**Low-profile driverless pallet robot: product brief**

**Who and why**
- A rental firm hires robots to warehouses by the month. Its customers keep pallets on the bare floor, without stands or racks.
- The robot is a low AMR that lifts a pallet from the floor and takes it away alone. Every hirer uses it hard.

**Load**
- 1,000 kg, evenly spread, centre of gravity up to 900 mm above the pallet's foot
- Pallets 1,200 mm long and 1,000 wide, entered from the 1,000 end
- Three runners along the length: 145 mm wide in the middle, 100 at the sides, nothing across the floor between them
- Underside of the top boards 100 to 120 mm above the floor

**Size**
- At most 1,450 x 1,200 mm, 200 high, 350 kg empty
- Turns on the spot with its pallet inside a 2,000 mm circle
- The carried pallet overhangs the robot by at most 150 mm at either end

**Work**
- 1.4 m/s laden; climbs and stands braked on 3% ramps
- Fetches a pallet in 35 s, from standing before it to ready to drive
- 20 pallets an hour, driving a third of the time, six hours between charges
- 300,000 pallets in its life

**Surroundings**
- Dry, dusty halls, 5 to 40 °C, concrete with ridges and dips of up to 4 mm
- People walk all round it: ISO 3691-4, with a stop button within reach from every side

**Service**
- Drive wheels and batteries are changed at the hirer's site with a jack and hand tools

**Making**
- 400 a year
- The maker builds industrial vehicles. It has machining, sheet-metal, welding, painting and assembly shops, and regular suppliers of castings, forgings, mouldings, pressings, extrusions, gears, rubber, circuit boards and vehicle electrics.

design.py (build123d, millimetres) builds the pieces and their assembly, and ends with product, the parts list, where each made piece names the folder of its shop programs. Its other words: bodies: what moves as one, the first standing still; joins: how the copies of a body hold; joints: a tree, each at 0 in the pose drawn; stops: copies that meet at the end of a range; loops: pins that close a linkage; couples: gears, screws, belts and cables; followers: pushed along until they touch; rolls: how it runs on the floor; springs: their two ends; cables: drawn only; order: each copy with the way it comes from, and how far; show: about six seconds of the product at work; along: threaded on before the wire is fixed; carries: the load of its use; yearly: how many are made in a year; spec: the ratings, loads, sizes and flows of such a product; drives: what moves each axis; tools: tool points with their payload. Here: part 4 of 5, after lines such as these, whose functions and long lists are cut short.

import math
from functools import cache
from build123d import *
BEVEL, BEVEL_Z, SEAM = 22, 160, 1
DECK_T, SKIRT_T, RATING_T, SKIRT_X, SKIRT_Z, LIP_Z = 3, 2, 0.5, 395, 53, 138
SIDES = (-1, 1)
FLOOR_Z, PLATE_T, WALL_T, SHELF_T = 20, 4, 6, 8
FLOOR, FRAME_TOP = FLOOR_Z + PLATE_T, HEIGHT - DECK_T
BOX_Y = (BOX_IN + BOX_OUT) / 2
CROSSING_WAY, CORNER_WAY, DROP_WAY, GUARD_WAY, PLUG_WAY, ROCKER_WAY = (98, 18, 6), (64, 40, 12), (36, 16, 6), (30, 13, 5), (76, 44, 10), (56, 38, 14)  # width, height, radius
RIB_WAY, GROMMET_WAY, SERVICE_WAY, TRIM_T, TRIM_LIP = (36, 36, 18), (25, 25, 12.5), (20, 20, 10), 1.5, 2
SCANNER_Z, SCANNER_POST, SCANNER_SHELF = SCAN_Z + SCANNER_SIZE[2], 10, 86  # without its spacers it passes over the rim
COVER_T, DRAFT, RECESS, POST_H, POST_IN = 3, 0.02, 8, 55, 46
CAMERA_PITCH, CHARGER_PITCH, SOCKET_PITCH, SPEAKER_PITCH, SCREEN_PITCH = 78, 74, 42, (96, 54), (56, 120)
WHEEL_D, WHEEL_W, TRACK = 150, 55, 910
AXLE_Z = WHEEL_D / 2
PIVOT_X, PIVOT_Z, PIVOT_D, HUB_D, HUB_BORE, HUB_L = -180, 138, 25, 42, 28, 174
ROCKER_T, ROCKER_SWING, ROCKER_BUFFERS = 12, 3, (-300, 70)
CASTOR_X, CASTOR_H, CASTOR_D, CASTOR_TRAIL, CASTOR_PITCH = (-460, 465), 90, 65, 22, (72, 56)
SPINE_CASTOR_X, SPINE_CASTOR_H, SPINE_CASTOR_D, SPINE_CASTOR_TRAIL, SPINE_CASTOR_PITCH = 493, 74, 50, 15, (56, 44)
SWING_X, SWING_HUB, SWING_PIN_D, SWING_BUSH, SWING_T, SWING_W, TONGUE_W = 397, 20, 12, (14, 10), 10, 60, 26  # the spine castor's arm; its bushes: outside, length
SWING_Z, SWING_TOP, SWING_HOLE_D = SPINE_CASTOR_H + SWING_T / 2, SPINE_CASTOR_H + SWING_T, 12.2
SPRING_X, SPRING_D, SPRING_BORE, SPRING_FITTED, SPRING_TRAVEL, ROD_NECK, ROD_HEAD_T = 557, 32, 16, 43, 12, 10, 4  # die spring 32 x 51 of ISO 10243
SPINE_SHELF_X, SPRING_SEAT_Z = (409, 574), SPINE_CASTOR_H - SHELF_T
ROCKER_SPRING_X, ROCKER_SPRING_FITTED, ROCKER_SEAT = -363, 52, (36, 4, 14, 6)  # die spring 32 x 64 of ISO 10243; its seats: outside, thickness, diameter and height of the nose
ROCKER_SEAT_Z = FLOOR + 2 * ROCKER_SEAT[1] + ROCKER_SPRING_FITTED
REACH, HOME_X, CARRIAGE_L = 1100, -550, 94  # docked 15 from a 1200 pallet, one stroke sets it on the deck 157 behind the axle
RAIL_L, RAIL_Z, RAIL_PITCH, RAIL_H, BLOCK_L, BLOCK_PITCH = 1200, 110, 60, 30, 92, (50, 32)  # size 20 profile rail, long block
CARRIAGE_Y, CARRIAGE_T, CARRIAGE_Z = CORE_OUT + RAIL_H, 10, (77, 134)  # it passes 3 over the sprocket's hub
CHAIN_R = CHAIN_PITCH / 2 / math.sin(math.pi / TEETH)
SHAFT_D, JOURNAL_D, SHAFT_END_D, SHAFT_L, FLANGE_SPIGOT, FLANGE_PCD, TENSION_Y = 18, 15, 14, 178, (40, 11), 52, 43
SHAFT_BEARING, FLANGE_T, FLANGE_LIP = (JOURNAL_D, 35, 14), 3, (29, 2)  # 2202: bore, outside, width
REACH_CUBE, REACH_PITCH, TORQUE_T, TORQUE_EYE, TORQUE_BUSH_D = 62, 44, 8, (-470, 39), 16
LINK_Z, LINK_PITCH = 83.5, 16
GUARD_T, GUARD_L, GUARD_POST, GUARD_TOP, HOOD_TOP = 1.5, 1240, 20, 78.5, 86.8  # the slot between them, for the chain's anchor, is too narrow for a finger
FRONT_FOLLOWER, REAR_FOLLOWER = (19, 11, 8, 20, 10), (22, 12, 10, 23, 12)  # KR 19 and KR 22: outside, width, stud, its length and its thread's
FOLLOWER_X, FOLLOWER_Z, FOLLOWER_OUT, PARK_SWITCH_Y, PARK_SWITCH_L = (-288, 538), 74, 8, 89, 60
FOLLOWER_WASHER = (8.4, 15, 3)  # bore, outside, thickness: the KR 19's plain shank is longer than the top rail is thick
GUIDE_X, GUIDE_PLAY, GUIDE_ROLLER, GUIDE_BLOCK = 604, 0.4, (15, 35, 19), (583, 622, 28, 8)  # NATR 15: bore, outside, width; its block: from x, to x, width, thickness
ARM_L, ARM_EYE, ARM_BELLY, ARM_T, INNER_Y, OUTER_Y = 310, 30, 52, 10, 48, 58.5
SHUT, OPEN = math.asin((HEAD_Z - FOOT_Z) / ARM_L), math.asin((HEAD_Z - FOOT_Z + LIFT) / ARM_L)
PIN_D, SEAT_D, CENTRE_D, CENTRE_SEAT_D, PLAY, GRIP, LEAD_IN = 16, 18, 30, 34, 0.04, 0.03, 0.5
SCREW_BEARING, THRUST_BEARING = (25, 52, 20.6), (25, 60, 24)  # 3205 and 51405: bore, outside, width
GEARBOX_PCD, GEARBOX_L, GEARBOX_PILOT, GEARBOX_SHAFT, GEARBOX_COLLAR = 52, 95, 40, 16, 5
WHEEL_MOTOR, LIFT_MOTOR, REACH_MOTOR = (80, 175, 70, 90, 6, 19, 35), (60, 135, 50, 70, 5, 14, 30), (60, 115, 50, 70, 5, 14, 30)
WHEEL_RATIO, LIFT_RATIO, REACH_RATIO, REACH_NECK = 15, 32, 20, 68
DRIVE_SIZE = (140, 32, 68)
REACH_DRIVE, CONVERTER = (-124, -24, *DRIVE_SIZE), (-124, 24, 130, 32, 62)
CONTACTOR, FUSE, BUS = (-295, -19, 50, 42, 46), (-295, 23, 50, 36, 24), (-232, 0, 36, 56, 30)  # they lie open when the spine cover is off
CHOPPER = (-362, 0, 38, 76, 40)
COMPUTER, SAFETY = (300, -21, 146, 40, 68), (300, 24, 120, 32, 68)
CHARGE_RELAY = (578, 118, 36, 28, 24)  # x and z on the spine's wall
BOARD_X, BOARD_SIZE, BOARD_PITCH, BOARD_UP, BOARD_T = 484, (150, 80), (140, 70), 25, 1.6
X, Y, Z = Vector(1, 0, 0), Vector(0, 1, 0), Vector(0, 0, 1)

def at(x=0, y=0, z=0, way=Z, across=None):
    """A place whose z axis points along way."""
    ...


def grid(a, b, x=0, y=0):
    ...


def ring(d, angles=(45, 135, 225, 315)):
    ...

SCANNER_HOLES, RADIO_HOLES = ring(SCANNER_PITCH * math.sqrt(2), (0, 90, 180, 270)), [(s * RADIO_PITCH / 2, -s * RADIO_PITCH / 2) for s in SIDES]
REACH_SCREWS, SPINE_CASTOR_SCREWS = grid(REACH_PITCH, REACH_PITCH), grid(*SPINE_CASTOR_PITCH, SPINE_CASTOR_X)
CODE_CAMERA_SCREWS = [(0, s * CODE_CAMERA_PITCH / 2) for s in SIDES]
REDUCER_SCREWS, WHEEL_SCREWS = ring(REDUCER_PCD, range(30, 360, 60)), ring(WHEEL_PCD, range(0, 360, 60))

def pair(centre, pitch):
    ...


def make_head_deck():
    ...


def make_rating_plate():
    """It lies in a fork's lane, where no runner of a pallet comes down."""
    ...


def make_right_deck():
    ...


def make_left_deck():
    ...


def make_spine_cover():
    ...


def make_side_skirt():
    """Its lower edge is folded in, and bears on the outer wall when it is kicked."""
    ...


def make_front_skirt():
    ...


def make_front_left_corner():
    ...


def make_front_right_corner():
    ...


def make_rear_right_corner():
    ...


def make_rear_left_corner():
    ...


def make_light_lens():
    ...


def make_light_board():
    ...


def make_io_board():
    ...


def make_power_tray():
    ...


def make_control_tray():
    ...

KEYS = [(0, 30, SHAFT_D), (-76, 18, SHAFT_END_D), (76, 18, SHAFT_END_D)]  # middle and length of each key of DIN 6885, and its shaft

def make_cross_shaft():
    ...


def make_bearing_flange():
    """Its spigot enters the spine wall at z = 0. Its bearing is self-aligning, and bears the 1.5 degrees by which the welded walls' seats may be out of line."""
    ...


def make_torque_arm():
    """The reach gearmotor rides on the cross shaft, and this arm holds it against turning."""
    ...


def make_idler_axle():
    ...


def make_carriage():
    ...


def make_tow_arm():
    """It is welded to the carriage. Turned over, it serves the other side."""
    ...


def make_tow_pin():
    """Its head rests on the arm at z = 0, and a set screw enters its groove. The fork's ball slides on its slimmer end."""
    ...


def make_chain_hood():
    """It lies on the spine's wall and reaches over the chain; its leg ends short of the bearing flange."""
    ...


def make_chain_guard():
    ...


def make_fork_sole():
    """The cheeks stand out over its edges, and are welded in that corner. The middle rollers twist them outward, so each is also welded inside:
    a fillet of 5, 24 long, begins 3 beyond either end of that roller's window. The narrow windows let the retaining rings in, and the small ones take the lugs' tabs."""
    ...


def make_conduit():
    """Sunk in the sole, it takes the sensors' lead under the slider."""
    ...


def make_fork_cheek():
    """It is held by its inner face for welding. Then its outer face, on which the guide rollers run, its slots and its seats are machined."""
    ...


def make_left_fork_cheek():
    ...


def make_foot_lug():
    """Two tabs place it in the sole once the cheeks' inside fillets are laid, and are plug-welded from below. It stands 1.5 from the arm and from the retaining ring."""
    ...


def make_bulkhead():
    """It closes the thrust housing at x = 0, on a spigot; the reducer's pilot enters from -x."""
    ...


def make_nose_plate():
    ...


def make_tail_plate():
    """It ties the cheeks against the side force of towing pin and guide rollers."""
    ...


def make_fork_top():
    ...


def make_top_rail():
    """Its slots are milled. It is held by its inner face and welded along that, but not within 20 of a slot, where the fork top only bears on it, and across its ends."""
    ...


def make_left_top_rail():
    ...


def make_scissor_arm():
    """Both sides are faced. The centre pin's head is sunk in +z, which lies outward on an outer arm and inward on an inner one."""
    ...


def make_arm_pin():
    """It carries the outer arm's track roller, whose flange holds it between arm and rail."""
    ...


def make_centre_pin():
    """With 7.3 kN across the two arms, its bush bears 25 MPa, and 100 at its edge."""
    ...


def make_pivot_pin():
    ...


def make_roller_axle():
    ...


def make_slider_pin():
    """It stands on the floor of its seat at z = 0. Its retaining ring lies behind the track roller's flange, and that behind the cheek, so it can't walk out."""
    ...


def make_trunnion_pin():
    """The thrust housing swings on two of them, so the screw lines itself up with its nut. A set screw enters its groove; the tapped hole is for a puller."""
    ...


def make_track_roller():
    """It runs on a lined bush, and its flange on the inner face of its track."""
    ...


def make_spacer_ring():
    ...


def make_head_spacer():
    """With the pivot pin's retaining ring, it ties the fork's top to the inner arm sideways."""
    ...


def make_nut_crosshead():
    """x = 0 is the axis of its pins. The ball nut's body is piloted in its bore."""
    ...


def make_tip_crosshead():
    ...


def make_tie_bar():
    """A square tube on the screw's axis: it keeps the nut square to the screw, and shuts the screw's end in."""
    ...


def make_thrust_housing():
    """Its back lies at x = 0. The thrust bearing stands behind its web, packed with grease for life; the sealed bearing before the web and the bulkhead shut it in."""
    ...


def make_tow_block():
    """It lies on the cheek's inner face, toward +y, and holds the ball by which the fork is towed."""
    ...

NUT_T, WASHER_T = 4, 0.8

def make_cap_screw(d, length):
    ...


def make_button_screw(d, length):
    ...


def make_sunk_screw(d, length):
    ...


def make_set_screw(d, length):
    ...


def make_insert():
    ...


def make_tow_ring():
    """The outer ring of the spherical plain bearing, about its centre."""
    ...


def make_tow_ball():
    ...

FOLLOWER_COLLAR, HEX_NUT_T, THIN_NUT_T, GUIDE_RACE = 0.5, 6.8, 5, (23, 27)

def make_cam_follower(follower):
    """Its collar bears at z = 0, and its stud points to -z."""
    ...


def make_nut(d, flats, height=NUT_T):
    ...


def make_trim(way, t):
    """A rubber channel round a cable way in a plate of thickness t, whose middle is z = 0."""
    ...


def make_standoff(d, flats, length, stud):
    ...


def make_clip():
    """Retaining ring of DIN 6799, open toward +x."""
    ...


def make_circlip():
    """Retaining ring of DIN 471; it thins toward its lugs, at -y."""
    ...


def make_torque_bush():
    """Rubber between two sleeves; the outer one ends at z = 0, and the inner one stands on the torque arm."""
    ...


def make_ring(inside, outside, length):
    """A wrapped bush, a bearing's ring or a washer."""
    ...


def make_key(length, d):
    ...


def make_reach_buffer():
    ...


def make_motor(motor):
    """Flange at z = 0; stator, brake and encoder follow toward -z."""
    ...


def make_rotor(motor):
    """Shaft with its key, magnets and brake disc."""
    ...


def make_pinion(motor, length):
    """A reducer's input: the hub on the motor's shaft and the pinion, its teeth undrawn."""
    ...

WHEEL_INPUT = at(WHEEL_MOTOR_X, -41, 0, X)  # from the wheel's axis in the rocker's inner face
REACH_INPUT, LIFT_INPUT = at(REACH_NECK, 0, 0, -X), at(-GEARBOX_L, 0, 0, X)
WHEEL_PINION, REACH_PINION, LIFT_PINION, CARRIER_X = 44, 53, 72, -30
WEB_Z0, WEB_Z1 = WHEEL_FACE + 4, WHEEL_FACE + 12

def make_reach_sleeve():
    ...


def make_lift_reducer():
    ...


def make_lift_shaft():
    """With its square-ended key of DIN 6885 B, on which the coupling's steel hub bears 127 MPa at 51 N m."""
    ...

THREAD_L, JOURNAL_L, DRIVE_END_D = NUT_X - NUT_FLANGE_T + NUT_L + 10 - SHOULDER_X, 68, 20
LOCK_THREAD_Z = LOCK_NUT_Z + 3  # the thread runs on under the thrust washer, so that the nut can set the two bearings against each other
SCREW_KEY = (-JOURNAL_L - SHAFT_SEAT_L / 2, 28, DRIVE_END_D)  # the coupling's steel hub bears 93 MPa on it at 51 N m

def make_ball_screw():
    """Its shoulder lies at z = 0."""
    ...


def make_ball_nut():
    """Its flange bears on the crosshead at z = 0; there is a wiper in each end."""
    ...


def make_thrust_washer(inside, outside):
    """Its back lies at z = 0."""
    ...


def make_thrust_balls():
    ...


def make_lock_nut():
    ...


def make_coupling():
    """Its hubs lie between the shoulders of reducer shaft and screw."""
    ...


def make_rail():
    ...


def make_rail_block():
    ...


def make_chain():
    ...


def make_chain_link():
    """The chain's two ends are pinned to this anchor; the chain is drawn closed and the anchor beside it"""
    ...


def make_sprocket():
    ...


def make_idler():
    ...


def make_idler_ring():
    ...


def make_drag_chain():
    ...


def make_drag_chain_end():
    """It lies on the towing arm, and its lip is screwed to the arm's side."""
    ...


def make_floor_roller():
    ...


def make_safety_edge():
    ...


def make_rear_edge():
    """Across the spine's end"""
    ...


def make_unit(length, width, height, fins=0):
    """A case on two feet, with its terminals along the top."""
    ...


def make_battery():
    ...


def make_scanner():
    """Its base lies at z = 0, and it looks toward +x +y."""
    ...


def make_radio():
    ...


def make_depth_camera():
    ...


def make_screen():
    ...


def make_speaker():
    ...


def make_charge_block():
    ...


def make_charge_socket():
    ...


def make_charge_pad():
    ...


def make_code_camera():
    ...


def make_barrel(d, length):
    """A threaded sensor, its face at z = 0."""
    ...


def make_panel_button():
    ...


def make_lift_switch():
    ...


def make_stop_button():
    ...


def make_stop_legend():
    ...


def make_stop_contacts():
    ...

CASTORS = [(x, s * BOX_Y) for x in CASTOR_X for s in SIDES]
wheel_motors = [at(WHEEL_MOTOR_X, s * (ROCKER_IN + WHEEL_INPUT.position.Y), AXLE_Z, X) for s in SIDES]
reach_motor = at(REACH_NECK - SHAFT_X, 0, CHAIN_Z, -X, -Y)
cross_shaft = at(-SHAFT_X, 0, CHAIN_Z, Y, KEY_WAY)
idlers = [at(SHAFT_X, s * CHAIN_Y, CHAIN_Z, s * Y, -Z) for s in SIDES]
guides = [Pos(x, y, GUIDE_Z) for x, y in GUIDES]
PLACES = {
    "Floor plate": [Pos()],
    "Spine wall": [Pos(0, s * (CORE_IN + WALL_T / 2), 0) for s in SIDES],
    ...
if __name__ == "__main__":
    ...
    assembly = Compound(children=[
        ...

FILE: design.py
        *[place * make_reach_sleeve() for place in PLACES["Reach reducer sleeve"]],  # Reach reducer sleeve
        *[place * make_button_screw(6, 16) for place in PLACES["Reach reducer screw"]],  # Reach reducer screw
        *[place * make_torque_arm() for place in PLACES["Torque arm"]],  # Torque arm
        *[place * make_torque_bush() for place in PLACES["Torque bush"]],  # Torque bush
        *[place * make_button_screw(6, 25) for place in PLACES["Torque screw"]],  # Torque screw
        *[place * make_motor(REACH_MOTOR) for place in PLACES["Reach motor"]],  # Reach motor
        *[place * make_rotor(REACH_MOTOR) for place in PLACES["Reach motor rotor"]],  # Reach motor rotor
        *[place * make_cap_screw(5, 16) for place in PLACES["Reach motor screw"]],  # Reach motor screw
        *[place * make_cross_shaft() for place in PLACES["Cross shaft"]],  # Cross shaft
        *[place * make_key(*KEYS[0][1:]) for place in PLACES["Sleeve key"]],  # Sleeve key
        *[place * make_key(*KEYS[1][1:]) for place in PLACES["Sprocket key"]],  # Sprocket key
        *[place * make_bearing_flange() for place in PLACES["Bearing flange"]],  # Bearing flange
        *[place * make_button_screw(5, 8) for place in PLACES["Flange screw"]],  # Flange screw
        *[place * make_ring(22.1, *SHAFT_BEARING[1:]) for place in PLACES["Shaft bearing outer"]],  # Shaft bearing outer
        *[place * make_ring(JOURNAL_D, 22, SHAFT_BEARING[2]) for place in PLACES["Shaft bearing inner"]],  # Shaft bearing inner
        *[place * make_sprocket() for place in PLACES["Sprocket"]],  # Sprocket
        *[place * make_set_screw(5, 6) for place in PLACES["Sprocket set screw"]],  # Sprocket set screw
        *[place * make_idler_axle() for place in PLACES["Idler axle"]],  # Idler axle
        *[place * make_idler() for place in PLACES["Idler sprocket"]],  # Idler sprocket
        *[place * make_idler_ring() for place in PLACES["Idler ring"]],  # Idler ring
        *[place * make_clip() for place in PLACES["Idler clip"]],  # Idler clip
        *[place * make_sunk_screw(6, 50) for place in PLACES["Tension screw"]],  # Tension screw
        *[place * make_chain() for place in PLACES["Chain"]],  # Chain
        *[place * make_chain_link() for place in PLACES["Chain link"]],  # Chain link
        *[place * make_cap_screw(4, 10) for place in PLACES["Chain link screw"]],  # Chain link screw
        *[place * make_chain_hood() for place in PLACES["Chain hood"]],  # Chain hood
        *[place * make_standoff(4, 7, GUARD_POST, 6) for place in PLACES["Guard standoff"]],  # Guard standoff
        *[place * make_chain_guard() for place in PLACES["Chain guard"]],  # Chain guard
        *[place * make_button_screw(4, 8) for place in PLACES["Guard screw"]],  # Guard screw
        *[place * make_rail() for place in PLACES["Rail"]],  # Rail
        *[place * make_rail_block() for place in PLACES["Rail block"]],  # Rail block
        *[place * make_cap_screw(5, 14) for place in PLACES["Rail screw"]],  # Rail screw
        *[place * make_carriage() for place in PLACES["Carriage"]],  # Carriage
        *[place * make_tow_arm() for place in PLACES["Tow arm"]],  # Tow arm
        *[place * make_cap_screw(5, 10) for place in PLACES["Carriage screw"]],  # Carriage screw
        *[place * make_reach_buffer() for place in PLACES["Reach buffer"]],  # Reach buffer
        *[place * make_barrel(8, 30) for place in PLACES["Reach switch"]],  # Reach switch
        *[place * make_nut(8, 13) for place in PLACES["Reach switch nut"]],  # Reach switch nut
        *[place * make_drag_chain() for place in PLACES["Drag chain"]],  # Drag chain
        *[place * make_drag_chain_end() for place in PLACES["Drag chain end"]],  # Drag chain end
        *[place * make_button_screw(4, 6) for place in PLACES["Drag chain screw"]],  # Drag chain screw
        *[place * make_cap_screw(4, 10) for place in PLACES["Drag end screw"]],  # Drag end screw
        *[place * make_tow_pin() for place in PLACES["Tow pin"]],  # Tow pin
        *[place * make_set_screw(6, 8) for place in PLACES["Tow set screw"]],  # Tow set screw
        *[place * make_fork_sole() for place in PLACES["Fork sole"]],  # Fork sole
        *[place * make_conduit() for place in PLACES["Conduit"]],  # Conduit
        *[place * make_left_fork_cheek() for place in PLACES["Left fork cheek"]],  # Left fork cheek
        *[place * make_fork_cheek() for place in PLACES["Fork cheek"]],  # Fork cheek
        *[place * make_foot_lug() for place in PLACES["Foot lug"]],  # Foot lug
        *[place * make_bulkhead() for place in PLACES["Bulkhead"]],  # Bulkhead
        *[place * make_nose_plate() for place in PLACES["Nose plate"]],  # Nose plate
        *[place * make_tail_plate() for place in PLACES["Tail plate"]],  # Tail plate
        *[place * make_tow_block() for place in PLACES["Tow block"]],  # Tow block
        *[place * make_tow_ring() for place in PLACES["Tow bush"]],  # Tow bush
        *[place * make_tow_ball() for place in PLACES["Tow ball"]],  # Tow ball
        *[place * make_sunk_screw(6, 20) for place in PLACES["Tow block screw"]],  # Tow block screw
        *[place * make_floor_roller() for place in PLACES["Floor roller"]],  # Floor roller
        *[place * make_roller_axle() for place in PLACES["Roller axle"]],  # Roller axle
        *[place * make_clip() for place in PLACES["Axle clip"]],  # Axle clip
        *[place * make_lift_reducer() for place in PLACES["Lift reducer"]],  # Lift reducer
        *[place * make_pinion(LIFT_MOTOR, LIFT_PINION) for place in PLACES["Lift reducer pinion"]],  # Lift reducer pinion
        *[place * make_lift_shaft() for place in PLACES["Lift reducer shaft"]],  # Lift reducer shaft
        *[place * make_cap_screw(5, 16) for place in PLACES["Lift reducer screw"]],  # Lift reducer screw
        *[place * make_motor(LIFT_MOTOR) for place in PLACES["Lift motor"]],  # Lift motor
        *[place * make_rotor(LIFT_MOTOR) for place in PLACES["Lift motor rotor"]],  # Lift motor rotor
        *[place * make_cap_screw(5, 16) for place in PLACES["Lift motor screw"]],  # Lift motor screw
        *[place * make_thrust_housing() for place in PLACES["Thrust housing"]],  # Thrust housing
        *[place * make_cap_screw(6, 20) for place in PLACES["Housing screw"]],  # Housing screw
        *[place * make_trunnion_pin() for place in PLACES["Trunnion pin"]],  # Trunnion pin
        *[place * make_set_screw(6, 10) for place in PLACES["Trunnion set screw"]],  # Trunnion set screw
        *[place * make_ring(34.1, *SCREW_BEARING[1:]) for place in PLACES["Screw bearing outer"]],  # Screw bearing outer
        *[place * make_ring(SCREW_BEARING[0], 34, SCREW_BEARING[2]) for place in PLACES["Screw bearing inner"]],  # Screw bearing inner
        *[place * make_thrust_washer(THRUST_BEARING[0] + 2, THRUST_BEARING[1]) for place in PLACES["Thrust bearing seat"]],  # Thrust bearing seat
        *[place * make_thrust_balls() for place in PLACES["Thrust bearing balls"]],  # Thrust bearing balls
        *[place * make_thrust_washer(THRUST_BEARING[0], THRUST_BEARING[1] - 0.2) for place in PLACES["Thrust bearing washer"]],  # Thrust bearing washer
        *[place * make_lock_nut() for place in PLACES["Lock nut"]],  # Lock nut
        *[place * make_coupling() for place in PLACES["Coupling"]],  # Coupling
        *[place * make_ball_screw() for place in PLACES["Ball screw"]],  # Ball screw
        *[place * make_key(*SCREW_KEY[1:]) for place in PLACES["Screw key"]],  # Screw key
        *[place * make_ball_nut() for place in PLACES["Ball nut"]],  # Ball nut
        *[place * make_cap_screw(8, 25) for place in PLACES["Ball nut screw"]],  # Ball nut screw
        *[place * make_nut_crosshead() for place in PLACES["Nut crosshead"]],  # Nut crosshead
        *[place * make_tip_crosshead() for place in PLACES["Tip crosshead"]],  # Tip crosshead
        *[place * make_tie_bar() for place in PLACES["Tie bar"]],  # Tie bar
        *[place * make_slider_pin() for place in PLACES["Slider pin"]],  # Slider pin
        *[place * make_spacer_ring() for place in PLACES["Spacer ring"]],  # Spacer ring
        *[place * make_track_roller() for place in PLACES["Track roller"]],  # Track roller
        *[place * make_ring(PIN_D, SEAT_D + GRIP, ARM_T) for place in PLACES["Roller bush"]],  # Roller bush
        *[place * make_scissor_arm() for place in PLACES["Scissor arm"]],  # Scissor arm
        *[place * make_ring(PIN_D, SEAT_D + GRIP, ARM_T) for place in PLACES["Arm bush"]],  # Arm bush
        *[place * make_ring(CENTRE_D, CENTRE_SEAT_D + GRIP, ARM_T) for place in PLACES["Centre bush"]],  # Centre bush
        *[place * make_centre_pin() for place in PLACES["Centre pin"]],  # Centre pin
        *[place * make_circlip() for place in PLACES["Centre clip"]],  # Centre clip
        *[place * make_arm_pin() for place in PLACES["Arm pin"]],  # Arm pin
        *[place * make_clip() for place in PLACES["Arm clip"]],  # Arm clip
        *[place * make_pivot_pin() for place in PLACES["Pivot pin"]],  # Pivot pin
        *[place * make_clip() for place in PLACES["Pivot clip"]],  # Pivot clip
        *[place * make_head_spacer() for place in PLACES["Head spacer"]],  # Head spacer
        *[place * make_fork_top() for place in PLACES["Fork top"]],  # Fork top
        *[place * make_left_top_rail() for place in PLACES["Left top rail"]],  # Left top rail
        *[place * make_top_rail() for place in PLACES["Top rail"]],  # Top rail
        *[place * make_cam_follower(FRONT_FOLLOWER) for place in PLACES["Cam follower"]],  # Cam follower
        *[place * make_ring(*FOLLOWER_WASHER) for place in PLACES["Follower washer"]],  # Follower washer
        *[place * make_nut(8, 13, HEX_NUT_T) for place in PLACES["Follower nut"]],  # Follower nut
        *[place * make_ring(10.5, 17, FOLLOWER_OUT) for place in PLACES["Follower spacer"]],  # Follower spacer
        *[place * make_cam_follower(REAR_FOLLOWER) for place in PLACES["Rear cam follower"]],  # Rear cam follower
        *[place * make_nut(10, 16, THIN_NUT_T) for place in PLACES["Rear follower nut"]],  # Rear follower nut
        *[place * make_lift_switch() for place in PLACES["Lift switch"]],  # Lift switch
        *[place * make_cap_screw(4, 14) for place in PLACES["Lift switch screw"]],  # Lift switch screw
        *[place * make_barrel(18, 40) for place in PLACES["Tip sensor"]],  # Tip sensor
        *[place * make_nut(18, 24) for place in PLACES["Tip sensor nut"]],  # Tip sensor nut
        *[place * make_power_tray() for place in PLACES["Power tray"]],  # Power tray
        *[place * make_control_tray() for place in PLACES["Control tray"]],  # Control tray
        *[place * make_ring(4.3, 9, WASHER_T) for place in PLACES["Tray washer"]],  # Tray washer
        *[place * make_cap_screw(4, 10) for place in PLACES["Tray screw"]],  # Tray screw
        *[place * make_unit(*CONTACTOR[2:]) for place in PLACES["Contactor"]],  # Contactor
        *[place * make_unit(*CHOPPER[2:], 4) for place in PLACES["Brake chopper"]],  # Brake chopper
        *[place * make_unit(*FUSE[2:]) for place in PLACES["Main fuse"]],  # Main fuse
        *[place * make_unit(*BUS[2:]) for place in PLACES["Bus block"]],  # Bus block
        *[place * make_unit(*CONVERTER[2:], 7) for place in PLACES["Converter"]],  # Converter
        *[place * make_unit(*DRIVE_SIZE, 8) for place in PLACES["Servo drive"]],  # Servo drive
        *[place * make_unit(*DRIVE_SIZE, 6) for place in PLACES["Wheel drive"]],  # Wheel drive
        *[place * make_unit(*COMPUTER[2:], 8) for place in PLACES["Computer"]],  # Computer
        *[place * make_unit(*SAFETY[2:]) for place in PLACES["Safety controller"]],  # Safety controller
        *[place * make_cap_screw(4, 8) for place in PLACES["Unit screw"]],  # Unit screw
        *[place * make_cap_screw(4, 8) for place in PLACES["Wheel drive screw"]],  # Wheel drive screw
        *[place * make_unit(*CHARGE_RELAY[2:]) for place in PLACES["Charge relay"]],  # Charge relay
        *[place * make_cap_screw(4, 8) for place in PLACES["Relay screw"]],  # Relay screw
        *[place * make_io_board() for place in PLACES["IO board"]],  # IO board
        *[place * make_standoff(3, 5.5, BOARD_UP, 4) for place in PLACES["Board standoff"]],  # Board standoff
        *[place * make_cap_screw(3, 6) for place in PLACES["Board screw"]],  # Board screw
        *[place * make_battery() for place in PLACES["Battery"]],  # Battery
        *[place * make_cap_screw(4, 8) for place in PLACES["Battery screw"]],  # Battery screw
        *[place * make_scanner() for place in PLACES["Laser scanner"]],  # Laser scanner
        *[place * make_ring(5.3, 10, SCANNER_POST) for place in PLACES["Scanner spacer"]],  # Scanner spacer
        *[place * make_button_screw(5, 25) for place in PLACES["Scanner screw"]],  # Scanner screw
        *[place * make_radio() for place in PLACES["Radio"]],  # Radio
        *[place * make_button_screw(4, 12) for place in PLACES["Radio screw"]],  # Radio screw
        *[place * make_code_camera() for place in PLACES["Floor camera"]],  # Floor camera
        *[place * make_button_screw(4, 10) for place in PLACES["Sensor screw"]],  # Sensor screw
        *[place * make_depth_camera() for place in PLACES["Depth camera"]],  # Depth camera
        *[place * make_charge_block() for place in PLACES["Charge block"]],  # Charge block
        *[place * make_charge_pad() for place in PLACES["Charge pad"]],  # Charge pad
        *[place * make_charge_socket() for place in PLACES["Charge socket"]],  # Charge socket
        *[place * make_panel_button() for place in PLACES["Release button"]],  # Release button
        *[place * make_sunk_screw(4, 12) for place in PLACES["Panel screw"]],  # Panel screw
        *[place * make_speaker() for place in PLACES["Speaker"]],  # Speaker
        *[place * make_button_screw(4, 16) for place in PLACES["Speaker screw"]],  # Speaker screw
        *[place * make_panel_button() for place in PLACES["Status lamp"]],  # Status lamp
        *[place * make_panel_button() for place in PLACES["Push button"]],  # Push button
        *[place * make_screen() for place in PLACES["Screen"]],  # Screen
        *[place * make_sunk_screw(4, 10) for place in PLACES["Screen screw"]],  # Screen screw
        *[place * make_barrel(18, 40) for place in PLACES["Pallet sensor"]],  # Pallet sensor
        *[place * make_nut(18, 24) for place in PLACES["Pallet sensor nut"]],  # Pallet sensor nut
        *[place * make_trim(CROSSING_WAY, PLATE_T) for place in PLACES["Crossing trim"]],  # Crossing trim
        *[place * make_trim(CORNER_WAY, WALL_T) for place in PLACES["Corner trim"]],  # Corner trim
        *[place * make_trim(DROP_WAY, WALL_T) for place in PLACES["Drop trim"]],  # Drop trim
        *[place * make_trim(SERVICE_WAY, WALL_T) for place in PLACES["Service grommet"]],  # Service grommet
        *[place * make_trim(GUARD_WAY, GUARD_T) for place in PLACES["Guard trim"]],  # Guard trim
        *[place * make_trim(PLUG_WAY, PLATE_T) for place in PLACES["Plug trim"]],  # Plug trim
        *[place * make_trim(ROCKER_WAY, ROCKER_T) for place in PLACES["Rocker trim"]],  # Rocker trim
        *[place * make_trim(RIB_WAY, PLATE_T) for place in PLACES["Rib grommet"]],  # Rib grommet
        *[place * make_trim(GROMMET_WAY, PLATE_T) for place in PLACES["Shelf grommet"]],  # Shelf grommet
        *[place * make_front_left_corner() for place in PLACES["Front left corner"]],  # Front left corner
        *[place * make_front_right_corner() for place in PLACES["Front right corner"]],  # Front right corner
        *[place * make_rear_left_corner() for place in PLACES["Rear left corner"]],  # Rear left corner
        *[place * make_rear_right_corner() for place in PLACES["Rear right corner"]],  # Rear right corner
        *[place * make_standoff(4, 7, POST_H, 6) for place in PLACES["Corner standoff"]],  # Corner standoff
        *[place * make_button_screw(4, 12) for place in PLACES["Corner screw"]],  # Corner screw
        *[place * make_light_lens() for place in PLACES["Light lens"]],  # Light lens
        *[place * make_light_board() for place in PLACES["Light board"]],  # Light board
        *[place * make_insert() for place in PLACES["Light board insert"]],  # Light board insert
        *[place * make_cap_screw(3, 5) for place in PLACES["Light board screw"]],  # Light board screw
        *[place * make_stop_button() for place in PLACES["Stop button"]],  # Stop button
        *[place * make_stop_legend() for place in PLACES["Stop legend"]],  # Stop legend
        *[place * make_stop_contacts() for place in PLACES["Stop contacts"]],  # Stop contacts
        *[place * make_safety_edge() for place in PLACES["Safety edge"]],  # Safety edge
        *[place * make_rear_edge() for place in PLACES["Rear safety edge"]],  # Rear safety edge
        *[place * make_standoff(4, 7, BEVEL - SKIRT_T, 6) for place in PLACES["Skirt standoff"]],  # Skirt standoff
        *[place * make_side_skirt() for place in PLACES["Side skirt"]],  # Side skirt
        *[place * make_front_skirt() for place in PLACES["Front skirt"]],  # Front skirt
        *[place * make_button_screw(4, 8) for place in PLACES["Skirt screw"]],  # Skirt screw
        *[place * make_head_deck() for place in PLACES["Head deck"]],  # Head deck
        *[place * make_rating_plate() for place in PLACES["Rating plate"]],  # Rating plate
        *[place * make_left_deck() for place in PLACES["Left deck"]],  # Left deck
        *[place * make_right_deck() for place in PLACES["Right deck"]],  # Right deck
        *[place * make_spine_cover() for place in PLACES["Spine cover"]],  # Spine cover
        *[place * make_sunk_screw(4, 10) for place in PLACES["Deck screw"]],  # Deck screw
    ])

# ================================================================ Product
FRAME_BLUE, SKIN_BLUE, FORK_GREY, ZINC, BLACK_STEEL = "#0e183c paint", "#15245a paint", "#c4c9cc paint", "zinc steel", "blackened steel"
S355, DC01, WEAR = "structural steel S355", "steel DC01", "wear steel 450 HB"


def made(material, finish, *names):
    return {name: {"folder": name.lower().replace(" ", "_"), "material": material, "finish": finish} for name in names}


def standard(size, *names):
    return {name: {"bought": size} for name in names}


def unit(name, material, finish, grams, threads=()):
    return {"bought": name, "material": material, "finish": finish, "grams": grams, **({"threads": list(threads)} if threads else {})}


def thread(place, d, length, male=False, pitch=None):
    """It runs from the place against its z axis."""
    pitch = pitch or {3: 0.5, 4: 0.7, 5: 0.8, 6: 1, 8: 1.25, 12: 1.75}[d]
    return {"male": male, "d": d, "pitch": pitch, "from": list(place.position), "to": list((place * Pos(0, 0, -length)).position)}


def tapped(places, d, length):
    return [thread(p, d, length) for p in places]


def stud_thread(follower, pitch):
    stud, length, threaded = follower[2:]
    return [thread(at(0, 0, threaded - length), stud, threaded, True, pitch)]


def rubber(name, grams):
    return {**unit(name, "rubber EPDM", "black rubber", grams), "flexible": True}


def motor_threads(place, motor):
    return tapped([place * at(u, v, 0, -Z) for u, v in ring(motor[3])], motor[4], 12)


def of(name, k=0, shares=1):
    """The k-th of so many equal shares of a piece's copies."""
    count = len(PLACES[name]) // shares
    return [f"{name}-{k * count + i + 1}" for i in range(count)]


def one(name, k=0):
    return f"{name}-{k + 1}"


def halves(k, *names):
    return [copy for name in names for copy in of(name, k, 2)]


def all_of(*names):
    return [copy for name in names for copy in of(name)]


WHEEL_SERVO = "servo motor 48 V 750 W 2.39 N m 3000 rpm, 80 frame, with 24 V 5 N m spring brake and PL d sin/cos encoder"
LIFT_SERVO = "servo motor 48 V 400 W 1.27 N m 3000 rpm, 60 frame, with 24 V 2 N m spring brake and encoder"

REACH_SERVO = "servo motor 48 V 200 W 0.64 N m 3000 rpm, 60 frame, with 24 V 1.3 N m spring brake and encoder"
WHEEL_GEAR = "right-angle planetary wheel reducer 15:1, flange output on taper roller bearings, lip seal"
LIFT_GEAR = "planetary reducer 32:1, size 60, 60 N m, 108 peak"
REACH_GEAR = "right-angle planetary reducer 20:1, hollow shaft 18"
BALL_SCREW = "ball screw and nut 32 x 10, 47 kN dynamic, 120 kN static, with wipers, ends machined to order"
RAIL = "profile rail and carriage 20, long block, 1200 long, 21.2 kN"
CHAIN = "roller chain 06B-1, 260 pitches, with anchor link"
IDLER = "idler sprocket 06B-1, 15 teeth, on a sealed ball bearing, bore 16"
DRAG_CHAIN = "drag chain 27 x 15, radius 48, 38 links, with steel end brackets and tie combs"
BOX_CASTOR = "twin-wheel swivel castor 65 polyurethane, 90 high, 400 kg"
SMALL_CASTOR = "twin-wheel swivel castor 50 polyurethane, 74 high, 300 kg"
WHEEL = "drive wheel 150 x 55, polyurethane 93 Shore A on cast iron"
THRUST = "thrust ball bearing 51405, 25 x 60 x 24, 55 kN dynamic, 90 kN static"
ANGULAR = "double-row angular contact ball bearing 3205-2RS, 25 x 52 x 20.6, sealed, 15 kN static"
SELF_ALIGNING = "self-aligning ball bearing 2202-2RS, 15 x 35 x 14, sealed, 7.4 kN dynamic"
YOKE_ROLLER = "yoke track roller NATR 15 PP, 15 x 35 x 19, sealed, 14 kN static"
SPHERICAL = "spherical plain bearing GE 15 C, 15 x 26 x 12, PTFE lined"
STOP = "emergency stop button 22 mm, 30 mm head, twist release, 2 NC, 24 V"
CHARGE = "charging contact block, 2 poles, 60 V 40 A"
sensor_nut = unit("hex lock nut M18 x 1, 24 across flats, 4 high", "brass", "nickel", 8, [thread(at(0, 0, NUT_T), 18, NUT_T, False, 1)])
standoff = unit("male-female hexagon standoff M4 x 20 + 6, 7 across flats", "brass", "nickel", 7, [thread(at(), 4, 6, True), thread(at(0, 0, 20), 4, 10)])
photo_sensor = unit("photoelectric sensor M18 x 1, diffuse, 24 V", "brass", "black plastic", 35, [thread(at(0, 0, -0.5), 18, 35, True, 1)])
panel_thread = [thread(at(), 16, 14, True, 1)]
small_bush = unit("wrapped composite bush 16 x 18 x 10", "steel with PTFE lining", "tin-plated steel", 4)

pieces = {
    **made(S355, FRAME_BLUE, "Floor plate", "Spine wall", "Slot wall", "Outer wall", "Front wall", "Rear plate", "Cross tube", "Cross bar", "Cable shelf", "Box rib",
           "Closed rib", "Corner rib", "Scanner shelf", "Castor shelf", "Spine tie", "Spine shelf", "Rim bar", "Guide block", "Spring seat"),
    **made(WEAR, FRAME_BLUE, "Front ramp", "Rear ramp"),
    **made(WEAR, "black paint", "Fork cheek", "Left fork cheek", "Foot lug"),  # the rollers' tracks
    **made(WEAR, FORK_GREY, "Top rail", "Left top rail"),
    **made(DC01, "black paint", "Chain hood", "Chain guard"),
    **made(S355, "black paint", "Rocker arm", "Rocker hub", "Rocker shelf", "Rocker seat", "Castor arm", "Castor hub", "Fork sole", "Conduit", "Nose plate", "Tail plate"),
    **made(S355, FORK_GREY, "Fork top"),
    **made(S355, BLACK_STEEL, "Nut crosshead", "Tip crosshead", "Tie bar", "Tow block"),
    **made(S355, ZINC, "Keeper plate", "Carriage", "Tow arm", "Torque arm"),
    **made("steel C45", BLACK_STEEL, "Rocker pin", "Castor pin", "Spring rod", "Cross shaft", "Thrust housing"),
    **made("alloy steel 42CrMo4", BLACK_STEEL, "Scissor arm", "Idler axle"),  # quenched and tempered as bought
    **made("alloy steel 42CrMo4", "ground steel", "Arm pin", "Centre pin", "Pivot pin", "Roller axle", "Slider pin", "Track roller", "Trunnion pin", "Tow pin", "Guide pin"),
    **made("aluminium 6061-T6", "aluminium", "Bearing flange", "Bulkhead"),
    **made("aluminium 5052-H32", "aluminium", "Power tray", "Control tray", "Rating plate"),
    **made("acetal (POM)", "white plastic", "Spacer ring", "Head spacer"),
    **made(DC01, SKIN_BLUE, "Head deck", "Left deck", "Right deck", "Spine cover", "Side skirt", "Front skirt"),
    **made("PC-ABS", "#0c101a plastic", "Front left corner", "Front right corner", "Rear left corner", "Rear right corner"),
    **made("acrylic", "#5cffa8 plastic", "Light lens"),
    **made("FR4", "green plastic", "Light board", "IO board"),

    "Wheel motor": unit(WHEEL_SERVO, "aluminium", "black paint", 2700),
    "Wheel motor rotor": unit(WHEEL_SERVO, "steel", "steel", 900),
    "Wheel reducer": unit(WHEEL_GEAR, "aluminium", "aluminium", 2900, tapped([at(u, 0, v, Y) for u, v in REDUCER_SCREWS], 8, 15) + motor_threads(WHEEL_INPUT, WHEEL_MOTOR)),
    "Wheel reducer pinion": unit(WHEEL_GEAR, "steel", "steel", 150),
    "Wheel reducer flange": unit(WHEEL_GEAR, "steel", "steel", 1000, tapped([at(u, v, WEB_Z0) for u, v in WHEEL_SCREWS], 8, 10.8)),
    "Wheel core": unit(WHEEL, "cast iron", "dark grey paint", 1700),
    "Wheel tyre": unit(WHEEL, "polyurethane", "#26282b plastic", 370),
    "Castor plate": unit(BOX_CASTOR, "steel", ZINC, 560, tapped([at(x, y, CASTOR_H) for x, y in grid(*CASTOR_PITCH)], 8, 8)),
    "Castor fork": unit(BOX_CASTOR, "steel", "black paint", 480),
    "Castor wheels": unit(BOX_CASTOR, "polyurethane on steel", "#26282b plastic", 620),
    "Spine castor plate": unit(SMALL_CASTOR, "steel", ZINC, 310, tapped([at(x, y, SPINE_CASTOR_H) for x, y in grid(*SPINE_CASTOR_PITCH)], 6, 8)),
    "Spine castor fork": unit(SMALL_CASTOR, "steel", "black paint", 320),
    "Spine castor wheels": unit(SMALL_CASTOR, "polyurethane on steel", "#26282b plastic", 270),
    "Castor bush": unit("wrapped composite bush 12 x 14 x 10", "steel with PTFE lining", "tin-plated steel", 3),
    "Castor spring": unit("compression die spring ISO 10243, light load, 32 x 16, free length 51, 67 N/mm", "spring steel", "green paint", 70),
    "Rocker spring": unit("compression die spring ISO 10243, light load, 32 x 16, free length 64, 53 N/mm", "spring steel", "green paint", 90),
    "Rocker bush": unit("flanged composite bush 25 x 28 x 21.5, flange 35", "steel with PTFE lining", "tin-plated steel", 24),
    "Rocker buffer": unit("rubber buffer 20 x 30, tapped M6", "rubber", "black rubber", 16, [thread(at(way=-Z), 6, 8)]),
    "Reach buffer": unit("rubber buffer 20 x 25, stud M6 cut to 6", "rubber", "black rubber", 14, [thread(at(), 6, WALL_T, True)]),
    "Reach motor": unit(REACH_SERVO, "aluminium", "black paint", 1100),
    "Reach motor rotor": unit(REACH_SERVO, "steel", "steel", 300),
    "Reach reducer": unit(REACH_GEAR, "aluminium", "aluminium", 1300,
                          tapped([at(x, REACH_CUBE / 2, z, Y) for x, z in REACH_SCREWS], 6, 12) + motor_threads(REACH_INPUT, REACH_MOTOR)),
    "Reach reducer pinion": unit(REACH_GEAR, "steel", "steel", 110),
    "Reach reducer sleeve": unit(REACH_GEAR, "steel", "steel", 150),
    "Torque bush": unit("bonded rubber-metal bush 6 x 16 x 14, inner sleeve 18 long", "steel", ZINC, 12),
    "Shaft bearing outer": unit(SELF_ALIGNING, "bearing steel 100Cr6", "ground steel", 42),
    "Shaft bearing inner": unit(SELF_ALIGNING, "bearing steel 100Cr6", "ground steel", 18),
    "Sleeve key": unit("parallel key DIN6885 A 6 x 6 x 30", "steel C45", "steel", 8),
    "Sprocket key": unit("parallel key DIN6885 A 5 x 5 x 18", "steel C45", "steel", 3),
    "Sprocket": unit("sprocket 06B-1, 15 teeth, bore 14, keyway 5", "steel C45", "steel", 172, [thread(at(17, 0, 14, X), 5, 7.7)]),
    "Idler sprocket": unit(IDLER, "steel", "steel", 45),
    "Idler ring": unit(IDLER, "steel", "steel", 60),
    "Chain": unit(CHAIN, "steel", "grey steel", 1010),
    "Chain link": unit(CHAIN, "steel", "grey steel", 15, tapped([at(x, CARRIAGE_Y, z, Y) for x, z in pair((0, LINK_Z), LINK_PITCH)], 4, 5.5)),
    "Rail": unit(RAIL, "bearing steel", "ground steel", 2650),
    "Rail block": unit(RAIL, "bearing steel", "ground steel", 390, tapped([at(x, y, RAIL_H) for x, y in grid(*BLOCK_PITCH)], 5, 6)),
    "Reach switch": unit("inductive switch M8 x 1, 24 V", "brass", "nickel", 10, [thread(at(0, 0, -0.5), 8, 25, True, 1)]),
    "Drag chain": unit(DRAG_CHAIN, "PA6", "black plastic", 150),
    "Drag chain end": unit(DRAG_CHAIN, "steel", ZINC, 65),
    "Tow bush": unit(SPHERICAL, "steel with PTFE lining", "bright steel", 14),
    "Tow ball": unit(SPHERICAL, "bearing steel", "chrome", 13),
    "Arm bush": small_bush,
    "Roller bush": small_bush,
    "Centre bush": unit("wrapped composite bush 30 x 34 x 10", "steel with PTFE lining", "tin-plated steel", 15),
    "Centre clip": {**unit("shaft circlip DIN 471 30 x 1.5, groove 28.6 x 1.6", "spring steel", BLACK_STEEL, 3.2), "flexible": True},
    "Floor roller": unit("pallet roller 60 x 30, cast polyamide, on two sealed ball bearings, bore 15, 300 kg", "PA6", "#e0c880 plastic", 130),
    "Cam follower": unit("stud cam follower KR 19 PP, 19 x 11, M8, sealed, 3.8 kN static", "bearing steel", "ground steel", 32, stud_thread(FRONT_FOLLOWER, 1.25)),
    "Rear cam follower": unit("stud cam follower KR 22 PP, 22 x 12, M10 x 1, sealed, 5 kN static", "bearing steel", "ground steel", 45, stud_thread(REAR_FOLLOWER, 1)),
    "Follower washer": unit("steel spacer 8.4 x 15 x 3", "steel", ZINC, 3),
    "Follower spacer": unit("steel spacer 10.5 x 17 x 8", "steel", ZINC, 9),
    "Guide roller core": unit(YOKE_ROLLER, "bearing steel 100Cr6", "ground steel", 35),
    "Guide roller": unit(YOKE_ROLLER, "bearing steel 100Cr6", "ground steel", 68),
    "Park switch": unit("inductive safety switch M18 x 1, flush, range 5, 24 V, PL d, two OSSD outputs", "brass", "nickel", 60, [thread(at(0, 0, -0.5), 18, PARK_SWITCH_L - 5, True, 1)]),
    "Park switch nut": sensor_nut,
    "Lift motor": unit(LIFT_SERVO, "aluminium", "black paint", 1400),
    "Lift motor rotor": unit(LIFT_SERVO, "steel", "steel", 380),
    "Lift reducer": unit(LIFT_GEAR, "steel", "aluminium", 1100, tapped([at(0, y, z, X) for y, z in ring(GEARBOX_PCD)], 5, 10) + motor_threads(LIFT_INPUT, LIFT_MOTOR)),
    "Lift reducer pinion": unit(LIFT_GEAR, "steel", "steel", 100),
    "Lift reducer shaft": unit(LIFT_GEAR, "steel", "steel", 200),
    "Coupling": unit("jaw coupling size 24 with steel hubs, 55 x 78, keyed bores 16 and 20, 60 N m, 120 peak", "steel", BLACK_STEEL, 740),
    "Ball screw": unit(BALL_SCREW, "bearing steel", "bright steel", 2150, [thread(at(0, 0, LOCK_THREAD_Z), 25, JOURNAL_L + LOCK_THREAD_Z, True, 1.5)]),
    "Screw key": unit("parallel key DIN6885 A 6 x 6 x 28", "steel C45", "steel", 7.5),
    "Ball nut": unit(BALL_SCREW, "bearing steel", "grey steel", 1000),
    "Lock nut": unit("precision shaft nut M25 x 1.5, 45 x 12, with two locking pegs", "steel", BLACK_STEEL, 100, [thread(at(0, 0, 12), 25, 12, False, 1.5)]),
    "Thrust bearing seat": unit(THRUST, "bearing steel 100Cr6", "ground steel", 120),
    "Thrust bearing balls": unit(THRUST, "bearing steel 100Cr6 balls in a pressed steel cage", "bright steel", 100),
    "Thrust bearing washer": unit(THRUST, "bearing steel 100Cr6", "ground steel", 120),
    "Screw bearing outer": unit(ANGULAR, "bearing steel 100Cr6", "ground steel", 120),
    "Screw bearing inner": unit(ANGULAR, "bearing steel 100Cr6", "ground steel", 60),
    "Lift switch": unit("inductive switch 30 x 18 x 10, 24 V", "PBT", "yellow plastic", 12),
    "Tip sensor": photo_sensor,
    "Pallet sensor": photo_sensor,
    "Tip sensor nut": sensor_nut,
    "Pallet sensor nut": sensor_nut,

    "Battery": unit("LiFePO4 battery module 25.6 V 40 Ah with BMS on CAN, protection and thermistor", "steel", "dark grey paint", 10000),
    "Contactor": unit("DC contactor 80 V 100 A with precharge, 24 V coil", "PBT", "black plastic", 260),
    "Brake chopper": unit("brake chopper 62 V with 1.2 ohm resistor and thermal cut-out, 3 kW for a second, 50 W mean", "aluminium", "aluminium", 240),
    "Main fuse": unit("fuse holder 80 V, 4 ways: 80 A main, 10 A control, 50 A dock and 25 A hand charging", "PBT", "red plastic", 130),
    "Charge relay": unit("DC power relay 80 V 50 A, normally open, 24 V coil", "PBT", "black plastic", 70),
    "Bus block": unit("fuse block 80 V 125 A with negative bar, 6 ways: 30, 30, 20, 20, 10 and 25 A", "PBT", "grey plastic", 150),
    "Converter": unit("DC-DC converter 48 V to 24 V 240 W, with remote on-off", "aluminium", "aluminium", 480),
    "Servo drive": unit("servo drive 48 V (70 V at most) 15 A, 45 A peak, CANopen, SS1 and STO, brake output", "aluminium", "black paint", 400),
    "Wheel drive": unit("servo drive 48 V (70 V at most) 25 A, 75 A peak, CANopen, SS1 and STO, brake output, encoder pass-through", "aluminium", "black paint", 480),
    "Computer": unit("navigation computer 24 V 25 W with gyro, CAN and Ethernet switch", "aluminium", "dark grey paint", 650),
    "Safety controller": unit("safety controller 24 V, PL d, two channels, with speed and direction monitor for two sin/cos encoders", "PC", "yellow plastic", 300),
    "Laser scanner": unit("safety laser scanner 80 x 80 x 95, type 3, PL d, 270 degrees, 5 m field, switched field sets, 24 V 6 W", "aluminium", "black plastic", 800,
                          tapped([at(x, y) for x, y in SCANNER_HOLES], 5, 11)),
    "Scanner spacer": unit("aluminium round spacer M5 x 10, plain, outside 10", "aluminium", "aluminium", 1.5),
    "Radio": unit("Wi-Fi 6 bridge 24 V 5 W with two aerials", "aluminium", "dark grey paint", 160, tapped([at(x, y, 0, -Z) for x, y in RADIO_HOLES], 4, 8)),
    "Floor camera": unit("floor code camera with ring light, 24 V 5 W", "aluminium", "dark grey paint", 220, tapped([at(x, y, 0, -Z) for x, y in CODE_CAMERA_SCREWS], 4, 8)),
    "Depth camera": unit("time-of-flight depth camera 24 V 5 W", "aluminium", "#596273 plastic", 90, tapped([at(x, y) for x, y in pair((0, 0), CAMERA_PITCH)], 4, 8)),
    "Charge block": unit(CHARGE, "PA6 with brass inserts", "black plastic", 70, tapped([at(x, y) for x, y in pair((0, 0), CHARGER_PITCH)], 4, 8)),
    "Charge pad": unit(CHARGE, "copper", "copper", 12),
    "Charge socket": unit("finger-safe charging socket, 2 poles, 60 V 25 A", "PA6 with brass inserts", "black plastic", 45,
                          tapped([at(x, y) for x, y in pair((0, 0), SOCKET_PITCH)], 4, 8)),
    "Release button": unit("push button switch 16 mm, 24 V, momentary, two channels", "stainless steel", "stainless steel", 16, panel_thread),
    "Speaker": unit("voice speaker 24 V 5 W", "ABS", "black plastic", 160, tapped([at(x, y) for x, y in grid(*SPEAKER_PITCH)], 4, 10)),
    "Status lamp": unit("pilot lamp 16 mm, white LED, 24 V", "brass", "white plastic", 14, panel_thread),
    "Push button": unit("lit push button switch 16 mm, 24 V, one momentary and one latching", "stainless steel", "stainless steel", 16, panel_thread),
    "Screen": unit("touch screen 4.3 inch, 24 V 3 W", "glass", "#b9c4e0 plastic", 170, tapped([at(x, y) for x, y in grid(*SCREEN_PITCH)], 4, 8)),
    "Stop button": unit(STOP, "PA6", "red plastic", 22, [thread(at(), 22, 14, True, 1.5)]),
    "Stop contacts": unit(STOP, "PA6", "grey plastic", 32, [thread(at(), 22, 11, False, 1.5)]),
    "Stop legend": unit("emergency stop legend ring 45, for 22 mm", "PVC", "yellow plastic", 2),
    "Safety edge": unit("safety contact edge 32 x 14, EPDM, self-adhesive, 24 V, cut to length", "rubber EPDM", "black rubber", 750),
    "Rear safety edge": unit("safety contact edge 32 x 14, EPDM, self-adhesive, 24 V, 246 long", "rubber EPDM", "black rubber", 100),
    "Skirt standoff": standoff,
    "Guard standoff": standoff,
    "Corner standoff": unit("male-female hexagon standoff M4 x 55 + 6, 7 across flats", "steel", ZINC, 18, [thread(at(), 4, 6, True), thread(at(0, 0, POST_H), 4, 10)]),
    "Board standoff": unit("male-female hexagon standoff M3 x 25 + 4, 5.5 across flats", "brass", "nickel", 5.4, [thread(at(), 3, 4, True), thread(at(0, 0, BOARD_UP), 3, 6)]),
    **{name: rubber("edge trim for plate of 1.5 to 12, cut to length", grams)
       for name, grams in (("Crossing trim", 5), ("Corner trim", 6), ("Drop trim", 3), ("Guard trim", 1), ("Plug trim", 5), ("Rocker trim", 7))},
    "Rib grommet": rubber("rubber grommet for a 36 mm hole, 4 mm panel", 3),
    "Shelf grommet": rubber("rubber grommet for a 25 mm hole, 4 mm panel", 2),
    "Service grommet": rubber("rubber grommet for a 20 mm hole, 6 mm panel", 2),

    # Screws are set with medium threadlocker. Those of the ball nut are class 12.9, and the tension screws have a polyamide locking patch.
    **standard("DIN6799 12", "Idler clip", "Axle clip", "Arm clip", "Pivot clip"),
    **standard("INSERT M3x4", "Light board insert"),
    **standard("ISO10642 M4x10", "Screen screw", "Deck screw"),
    **standard("ISO10642 M4x12", "Panel screw"),
    **standard("ISO10642 M6x20", "Tow block screw"),
    **standard("ISO10642 M6x25", "Spring screw"),
    **standard("ISO10642 M6x50", "Tension screw"),
    **standard("ISO4026 M5x6", "Sprocket set screw"),
    **standard("ISO4026 M6x8", "Tow set screw"),
    **standard("ISO4026 M6x10", "Trunnion set screw"),
    **standard("ISO4032 M8", "Follower nut"),
    **standard("ISO4035 M10x1", "Rear follower nut"),
    **standard("ISO4035 M8x1", "Reach switch nut"),
    **standard("ISO4762 M3x5", "Light board screw"),
    **standard("ISO4762 M3x6", "Board screw"),
    **standard("ISO4762 M4x10", "Chain link screw", "Tray screw", "Drag end screw"),
    **standard("ISO4762 M4x14", "Lift switch screw"),
    **standard("ISO4762 M4x8", "Keeper screw", "Relay screw", "Unit screw", "Wheel drive screw", "Battery screw"),
    **standard("ISO4762 M5x10", "Carriage screw"),
    **standard("ISO4762 M5x14", "Rail screw"),
    **standard("ISO4762 M5x16", "Reach motor screw", "Lift reducer screw", "Lift motor screw"),
    **standard("ISO4762 M6x16", "Wheel motor screw"),
    **standard("ISO4762 M6x20", "Housing screw"),
    **standard("ISO4762 M8x16", "Wheel screw", "Castor screw"),
    **standard("ISO4762 M8x25", "Wheel reducer screw", "Ball nut screw"),
    **standard("ISO7089 M4", "Tray washer"),
    **standard("ISO7380 M4x10", "Sensor screw"),
    **standard("ISO7380 M4x12", "Radio screw", "Corner screw"),
    **standard("ISO7380 M4x16", "Speaker screw"),
    **standard("ISO7380 M4x6", "Drag chain screw"),
    **standard("ISO7380 M4x8", "Guard screw", "Skirt screw"),
    **standard("ISO7380 M5x8", "Flange screw"),
    **standard("ISO7380 M5x25", "Scanner screw"),
    **standard("ISO7380 M6x10", "Buffer screw"),
    **standard("ISO7380 M6x16", "Reach reducer screw", "Spine castor screw"),
    **standard("ISO7380 M6x25", "Torque screw"),
}

NAMES = ("left", "right")
CASTOR_NAMES = ("front left", "front right", "rear left", "rear right")
bodies, joints, joins, stops_at, loops, couples, followers, drives = {"chassis": of("Floor plate")}, [], [], [], [], [], [], []


def hinge(name, on, moves, place, axis, **more):
    bodies[name] = moves
    joints.append({"name": name, "type": "hinge", "on": on, "moves": name, "at": list(place), "axis": list(axis), **more})


def slide(name, on, moves, place, axis, span, **more):
    bodies[name] = moves
    joints.append({"name": name, "type": "slide", "on": on, "moves": name, "at": list(place), "axis": list(axis), "range": span, **more})


def join(how, first, second):
    """Copy by copy; a single copy is joined to each of the others."""
    count = max(len(first), len(second))
    joins.extend([first[i * len(first) // count], second[i * len(second) // count], how] for i in range(count))


# Frame: MAG fillet welds, stitched along the long seams.
for part in ("Spine wall", "Slot wall", "Outer wall", "Front wall", "Rear plate", "Box rib", "Closed rib", "Corner rib", "Rim bar", "Front ramp", "Rear ramp", "Guide block", "Spring seat"):
    join("weld", of("Floor plate"), of(part))
for rib in ("Box rib", "Closed rib"):
    join("weld", of("Slot wall"), of(rib))
    join("weld", of("Outer wall"), of(rib))
join("weld", of("Slot wall") * 2, of("Corner rib"))
join("weld", of("Corner rib"), of("Scanner shelf"))
join("weld", of("Slot wall"), of("Castor shelf"))
join("weld", of("Corner rib")[2:], of("Castor shelf"))
join("weld", of("Closed rib")[1::2], of("Castor shelf"))
join("weld", of("Front wall"), all_of("Slot wall", "Spine wall"))
join("weld", of("Rear plate"), of("Spine wall"))
for member in ("Cross tube", "Cross bar"):
    join("weld", of(member), all_of("Slot wall", "Spine wall", "Cable shelf"))
join("weld", of("Slot wall"), of("Cable shelf"))
join("weld", of("Spine wall"), of("Cable shelf"))
for tie in all_of("Spine tie", "Spine shelf"):
    join("weld", [tie], of("Spine wall"))
join("press", of("Guide block"), of("Guide pin"))
join("press", of("Floor plate"), of("Guide pin"))
join("glue", of("Rim bar"), of("Safety edge"))
join("glue", of("Rear plate"), of("Rear safety edge"))
join("glue", of("Head deck"), of("Rating plate"))
corner_covers = all_of("Front left corner", "Front right corner", "Rear left corner", "Rear right corner")
join("glue", corner_covers, of("Light lens"))
join("press", corner_covers, of("Light board insert"))  # set with heat

# Running gear. Each wheel gives 440 N rated at 1.57 m/s; its brake holds 75 N m, against 24 on a 5% slope with the payload.
for k, (name, s) in enumerate(zip(NAMES, SIDES)):
    rocker = halves(k, "Rocker arm", "Rocker hub", "Rocker shelf", "Rocker seat", "Rocker bush", "Wheel reducer", "Wheel reducer screw", "Wheel motor", "Wheel motor screw", "Rocker trim")
    hinge(f"{name} rocker", "chassis", rocker + [one("Castor plate", k)] + of("Castor screw", k, 4), (PIVOT_X, s * BOX_Y, PIVOT_Z), Y,
          range=[-ROCKER_SWING, ROCKER_SWING], holds_by="load")
    stops_at += [{"joint": f"{name} rocker", "at": way * ROCKER_SWING, "between": [one("Rocker arm", k), buffer]} for way, buffer in zip(SIDES, of("Rocker buffer", k, 2))]
    hinge(f"{name} wheel", f"{name} rocker", halves(k, "Wheel reducer flange", "Wheel core", "Wheel tyre", "Wheel screw"), (0, s * TRACK / 2, AXLE_Z), Y)
    hinge(f"{name} wheel rotor", f"{name} rocker", halves(k, "Wheel motor rotor", "Wheel reducer pinion"), wheel_motors[k].position, X)
    couples.append({"follows": f"{name} wheel rotor", "drive": f"{name} wheel", "ratio": s * WHEEL_RATIO,
                    "between": halves(k, "Wheel reducer pinion", "Wheel reducer flange"), "unit": True})
    drives.append({"joint": f"{name} wheel", "by": halves(k, "Wheel motor", "Wheel motor rotor"), "rated": 33, "peak": 100, "speed": 1200, "brake": True})
join("weld", of("Rocker arm"), of("Rocker hub"))
join("weld", of("Rocker arm"), of("Rocker shelf"))
join("weld", of("Rocker arm"), of("Rocker seat"))
join("press", of("Rocker hub"), of("Rocker bush"))
for k, (name, (x, y)) in enumerate(zip(CASTOR_NAMES, CASTORS)):
    hinge(f"{name} castor", f"{NAMES[k]} rocker" if k < 2 else "chassis", [one("Castor fork", k)], (x, y, CASTOR_H - 12), Z)
    hinge(f"{name} castor wheels", f"{name} castor", [one("Castor wheels", k)], (x + CASTOR_TRAIL, y, CASTOR_D / 2), Y)
# The spring holds the spine's castor down with 0.9 kN, and gives 0.19 kN a mm there. Laden, the castor carries about 140 kg, and the head the rest of the spine's load.
CASTOR_SWING = math.degrees(SPRING_TRAVEL / (SPRING_X + SPRING_BORE / 2 - SWING_X))
hinge("castor arm", "chassis", all_of("Castor arm", "Castor hub", "Castor bush", "Spring rod", "Spring screw", "Spine castor plate", "Spine castor screw"), (SWING_X, 0, SWING_Z), -Y,
      range=[0, CASTOR_SWING])
stops_at += [{"joint": "castor arm", "at": angle, "between": [one(part), one("Spine shelf")]} for angle, part in ((0, "Castor arm"), (CASTOR_SWING, "Spring rod"))]
springs = [{"copy": one("Castor spring"), "from": ["chassis", [SPRING_X, 0, SPRING_SEAT_Z]], "to": ["castor arm", [SPRING_X, 0, SPRING_SEAT_Z - SPRING_FITTED]]}]
# Each rocker's spring lifts its front with 636 N, and so keeps the drive wheel on the floor when a ridge under a rear castor lifts the pin.
springs += [{"copy": one("Rocker spring", k), "from": ["chassis", [ROCKER_SPRING_X, s * BOX_Y, FLOOR + ROCKER_SEAT[1]]],
             "to": [f"{name} rocker", [ROCKER_SPRING_X, s * BOX_Y, ROCKER_SEAT_Z - ROCKER_SEAT[1]]]} for k, (name, s) in enumerate(zip(NAMES, SIDES))]
join("weld", of("Castor arm"), of("Castor hub"))
join("press", of("Castor hub"), of("Castor bush"))
hinge("spine castor", "castor arm", of("Spine castor fork"), (SPINE_CASTOR_X, 0, SPINE_CASTOR_H - 12), Z)
hinge("spine castor wheels", "spine castor", of("Spine castor wheels"), PLACES["Spine castor wheels"][0].position, Y)

# Reach: one motor turns the cross shaft, and a chain on each side of the spine pulls a carriage. Both forks together ask 430 N on their ramps.
MM_A_DEGREE = math.pi * CHAIN_R / 180
hinge("cross shaft", "chassis", all_of("Cross shaft", "Sleeve key", "Sprocket key", "Reach reducer sleeve", "Shaft bearing inner", "Sprocket", "Sprocket set screw"),
      cross_shaft.position, Y)
hinge("reach rotor", "chassis", all_of("Reach motor rotor", "Reach reducer pinion"), reach_motor.position, X)
couples.append({"follows": "reach rotor", "drive": "cross shaft", "ratio": REACH_RATIO, "between": all_of("Reach reducer pinion", "Reach reducer sleeve"), "unit": True})
join("press", of("Cross shaft"), of("Shaft bearing inner"))
join("press", of("Bearing flange"), of("Shaft bearing outer"))
join("press", of("Spine wall")[1:], of("Torque bush"))
join("weld", of("Carriage"), of("Tow arm"))
for k, (name, s) in enumerate(zip(NAMES, SIDES)):
    carriage = halves(k, "Carriage", "Tow arm", "Rail block", "Carriage screw", "Chain link", "Chain link screw", "Drag chain end", "Drag end screw", "Tow pin", "Tow set screw")
    slide(f"{name} reach", "chassis", carriage, (HOME_X, s * CARRIAGE_Y, RAIL_Z), X, [0, REACH])
    stops_at += [{"joint": f"{name} reach", "at": end, "between": [one("Carriage", k), one("Reach buffer", k + 2 * (end > 0))]} for end in (0, REACH)]
    hinge(f"{name} idler", "chassis", [one("Idler sprocket", k)], idlers[k].position, Y)
    couples.append({"follows": f"{name} idler", "drive": "cross shaft", "between": halves(k, "Idler sprocket", "Sprocket"), "belt": one("Chain", k)})
couples.append({"follows": "cross shaft", "drive": "left reach", "ratio": 1 / MM_A_DEGREE, "between": ["Sprocket-1", "Chain link-1"], "belt": "Chain-1"})
couples.append({"follows": "right reach", "drive": "cross shaft", "ratio": MM_A_DEGREE, "between": ["Chain link-2", "Sprocket-2"], "belt": "Chain-2"})
drives.append({"joint": "left reach", "by": all_of("Reach motor", "Reach motor rotor"), "rated": 500, "peak": 1500, "speed": 300, "brake": True})


def scissor(name, k, j, second=False, per=1):
    """The copies of a piece in scissor j of fork k. Arms, bushes, pivot pins and rollers stand in two runs: outer arm or base first."""
    first = 8 * second + (4 * k + 2 * j) * per
    return [one(name, first + i) for i in range(2 * per)]


def both_hands(name, k):
    return [one(f"Left {name.lower()}", k), one(name, k)]


# Forks: the screw draws the slider toward the head, which opens both scissors. With 500 kg it pulls 29 kN as the top meets a pallet at 100, 32 at 95,
# and 2.3 at the top of the stroke; that gives nut and thrust bearing a life of over 700 000 pallets. The servo drive's current limit sets the peak
# to 0.6 of the thrust bearing's static rating, and to 6 kN while the fork shuts. Parked, the hanging base pushes the screw back with 2.5 kN.
# The towing pin lets a fork sink 11 more into a dip of the floor; its range ends on a flat floor
# The fork pitches and rolls on its ball. Two rollers at the slot's mouth, level with the ball, guide its cheeks with 0.4 of play a side: at full reach it yaws 0.3 degrees.
SWING = math.degrees(OPEN - SHUT)
for i, place in enumerate(guides):
    hinge(f"guide roller {i + 1}", "chassis", [one("Guide roller", i)], (place * Pos(0, 0, GUIDE_ROLLER[2] / 2)).position, Z)
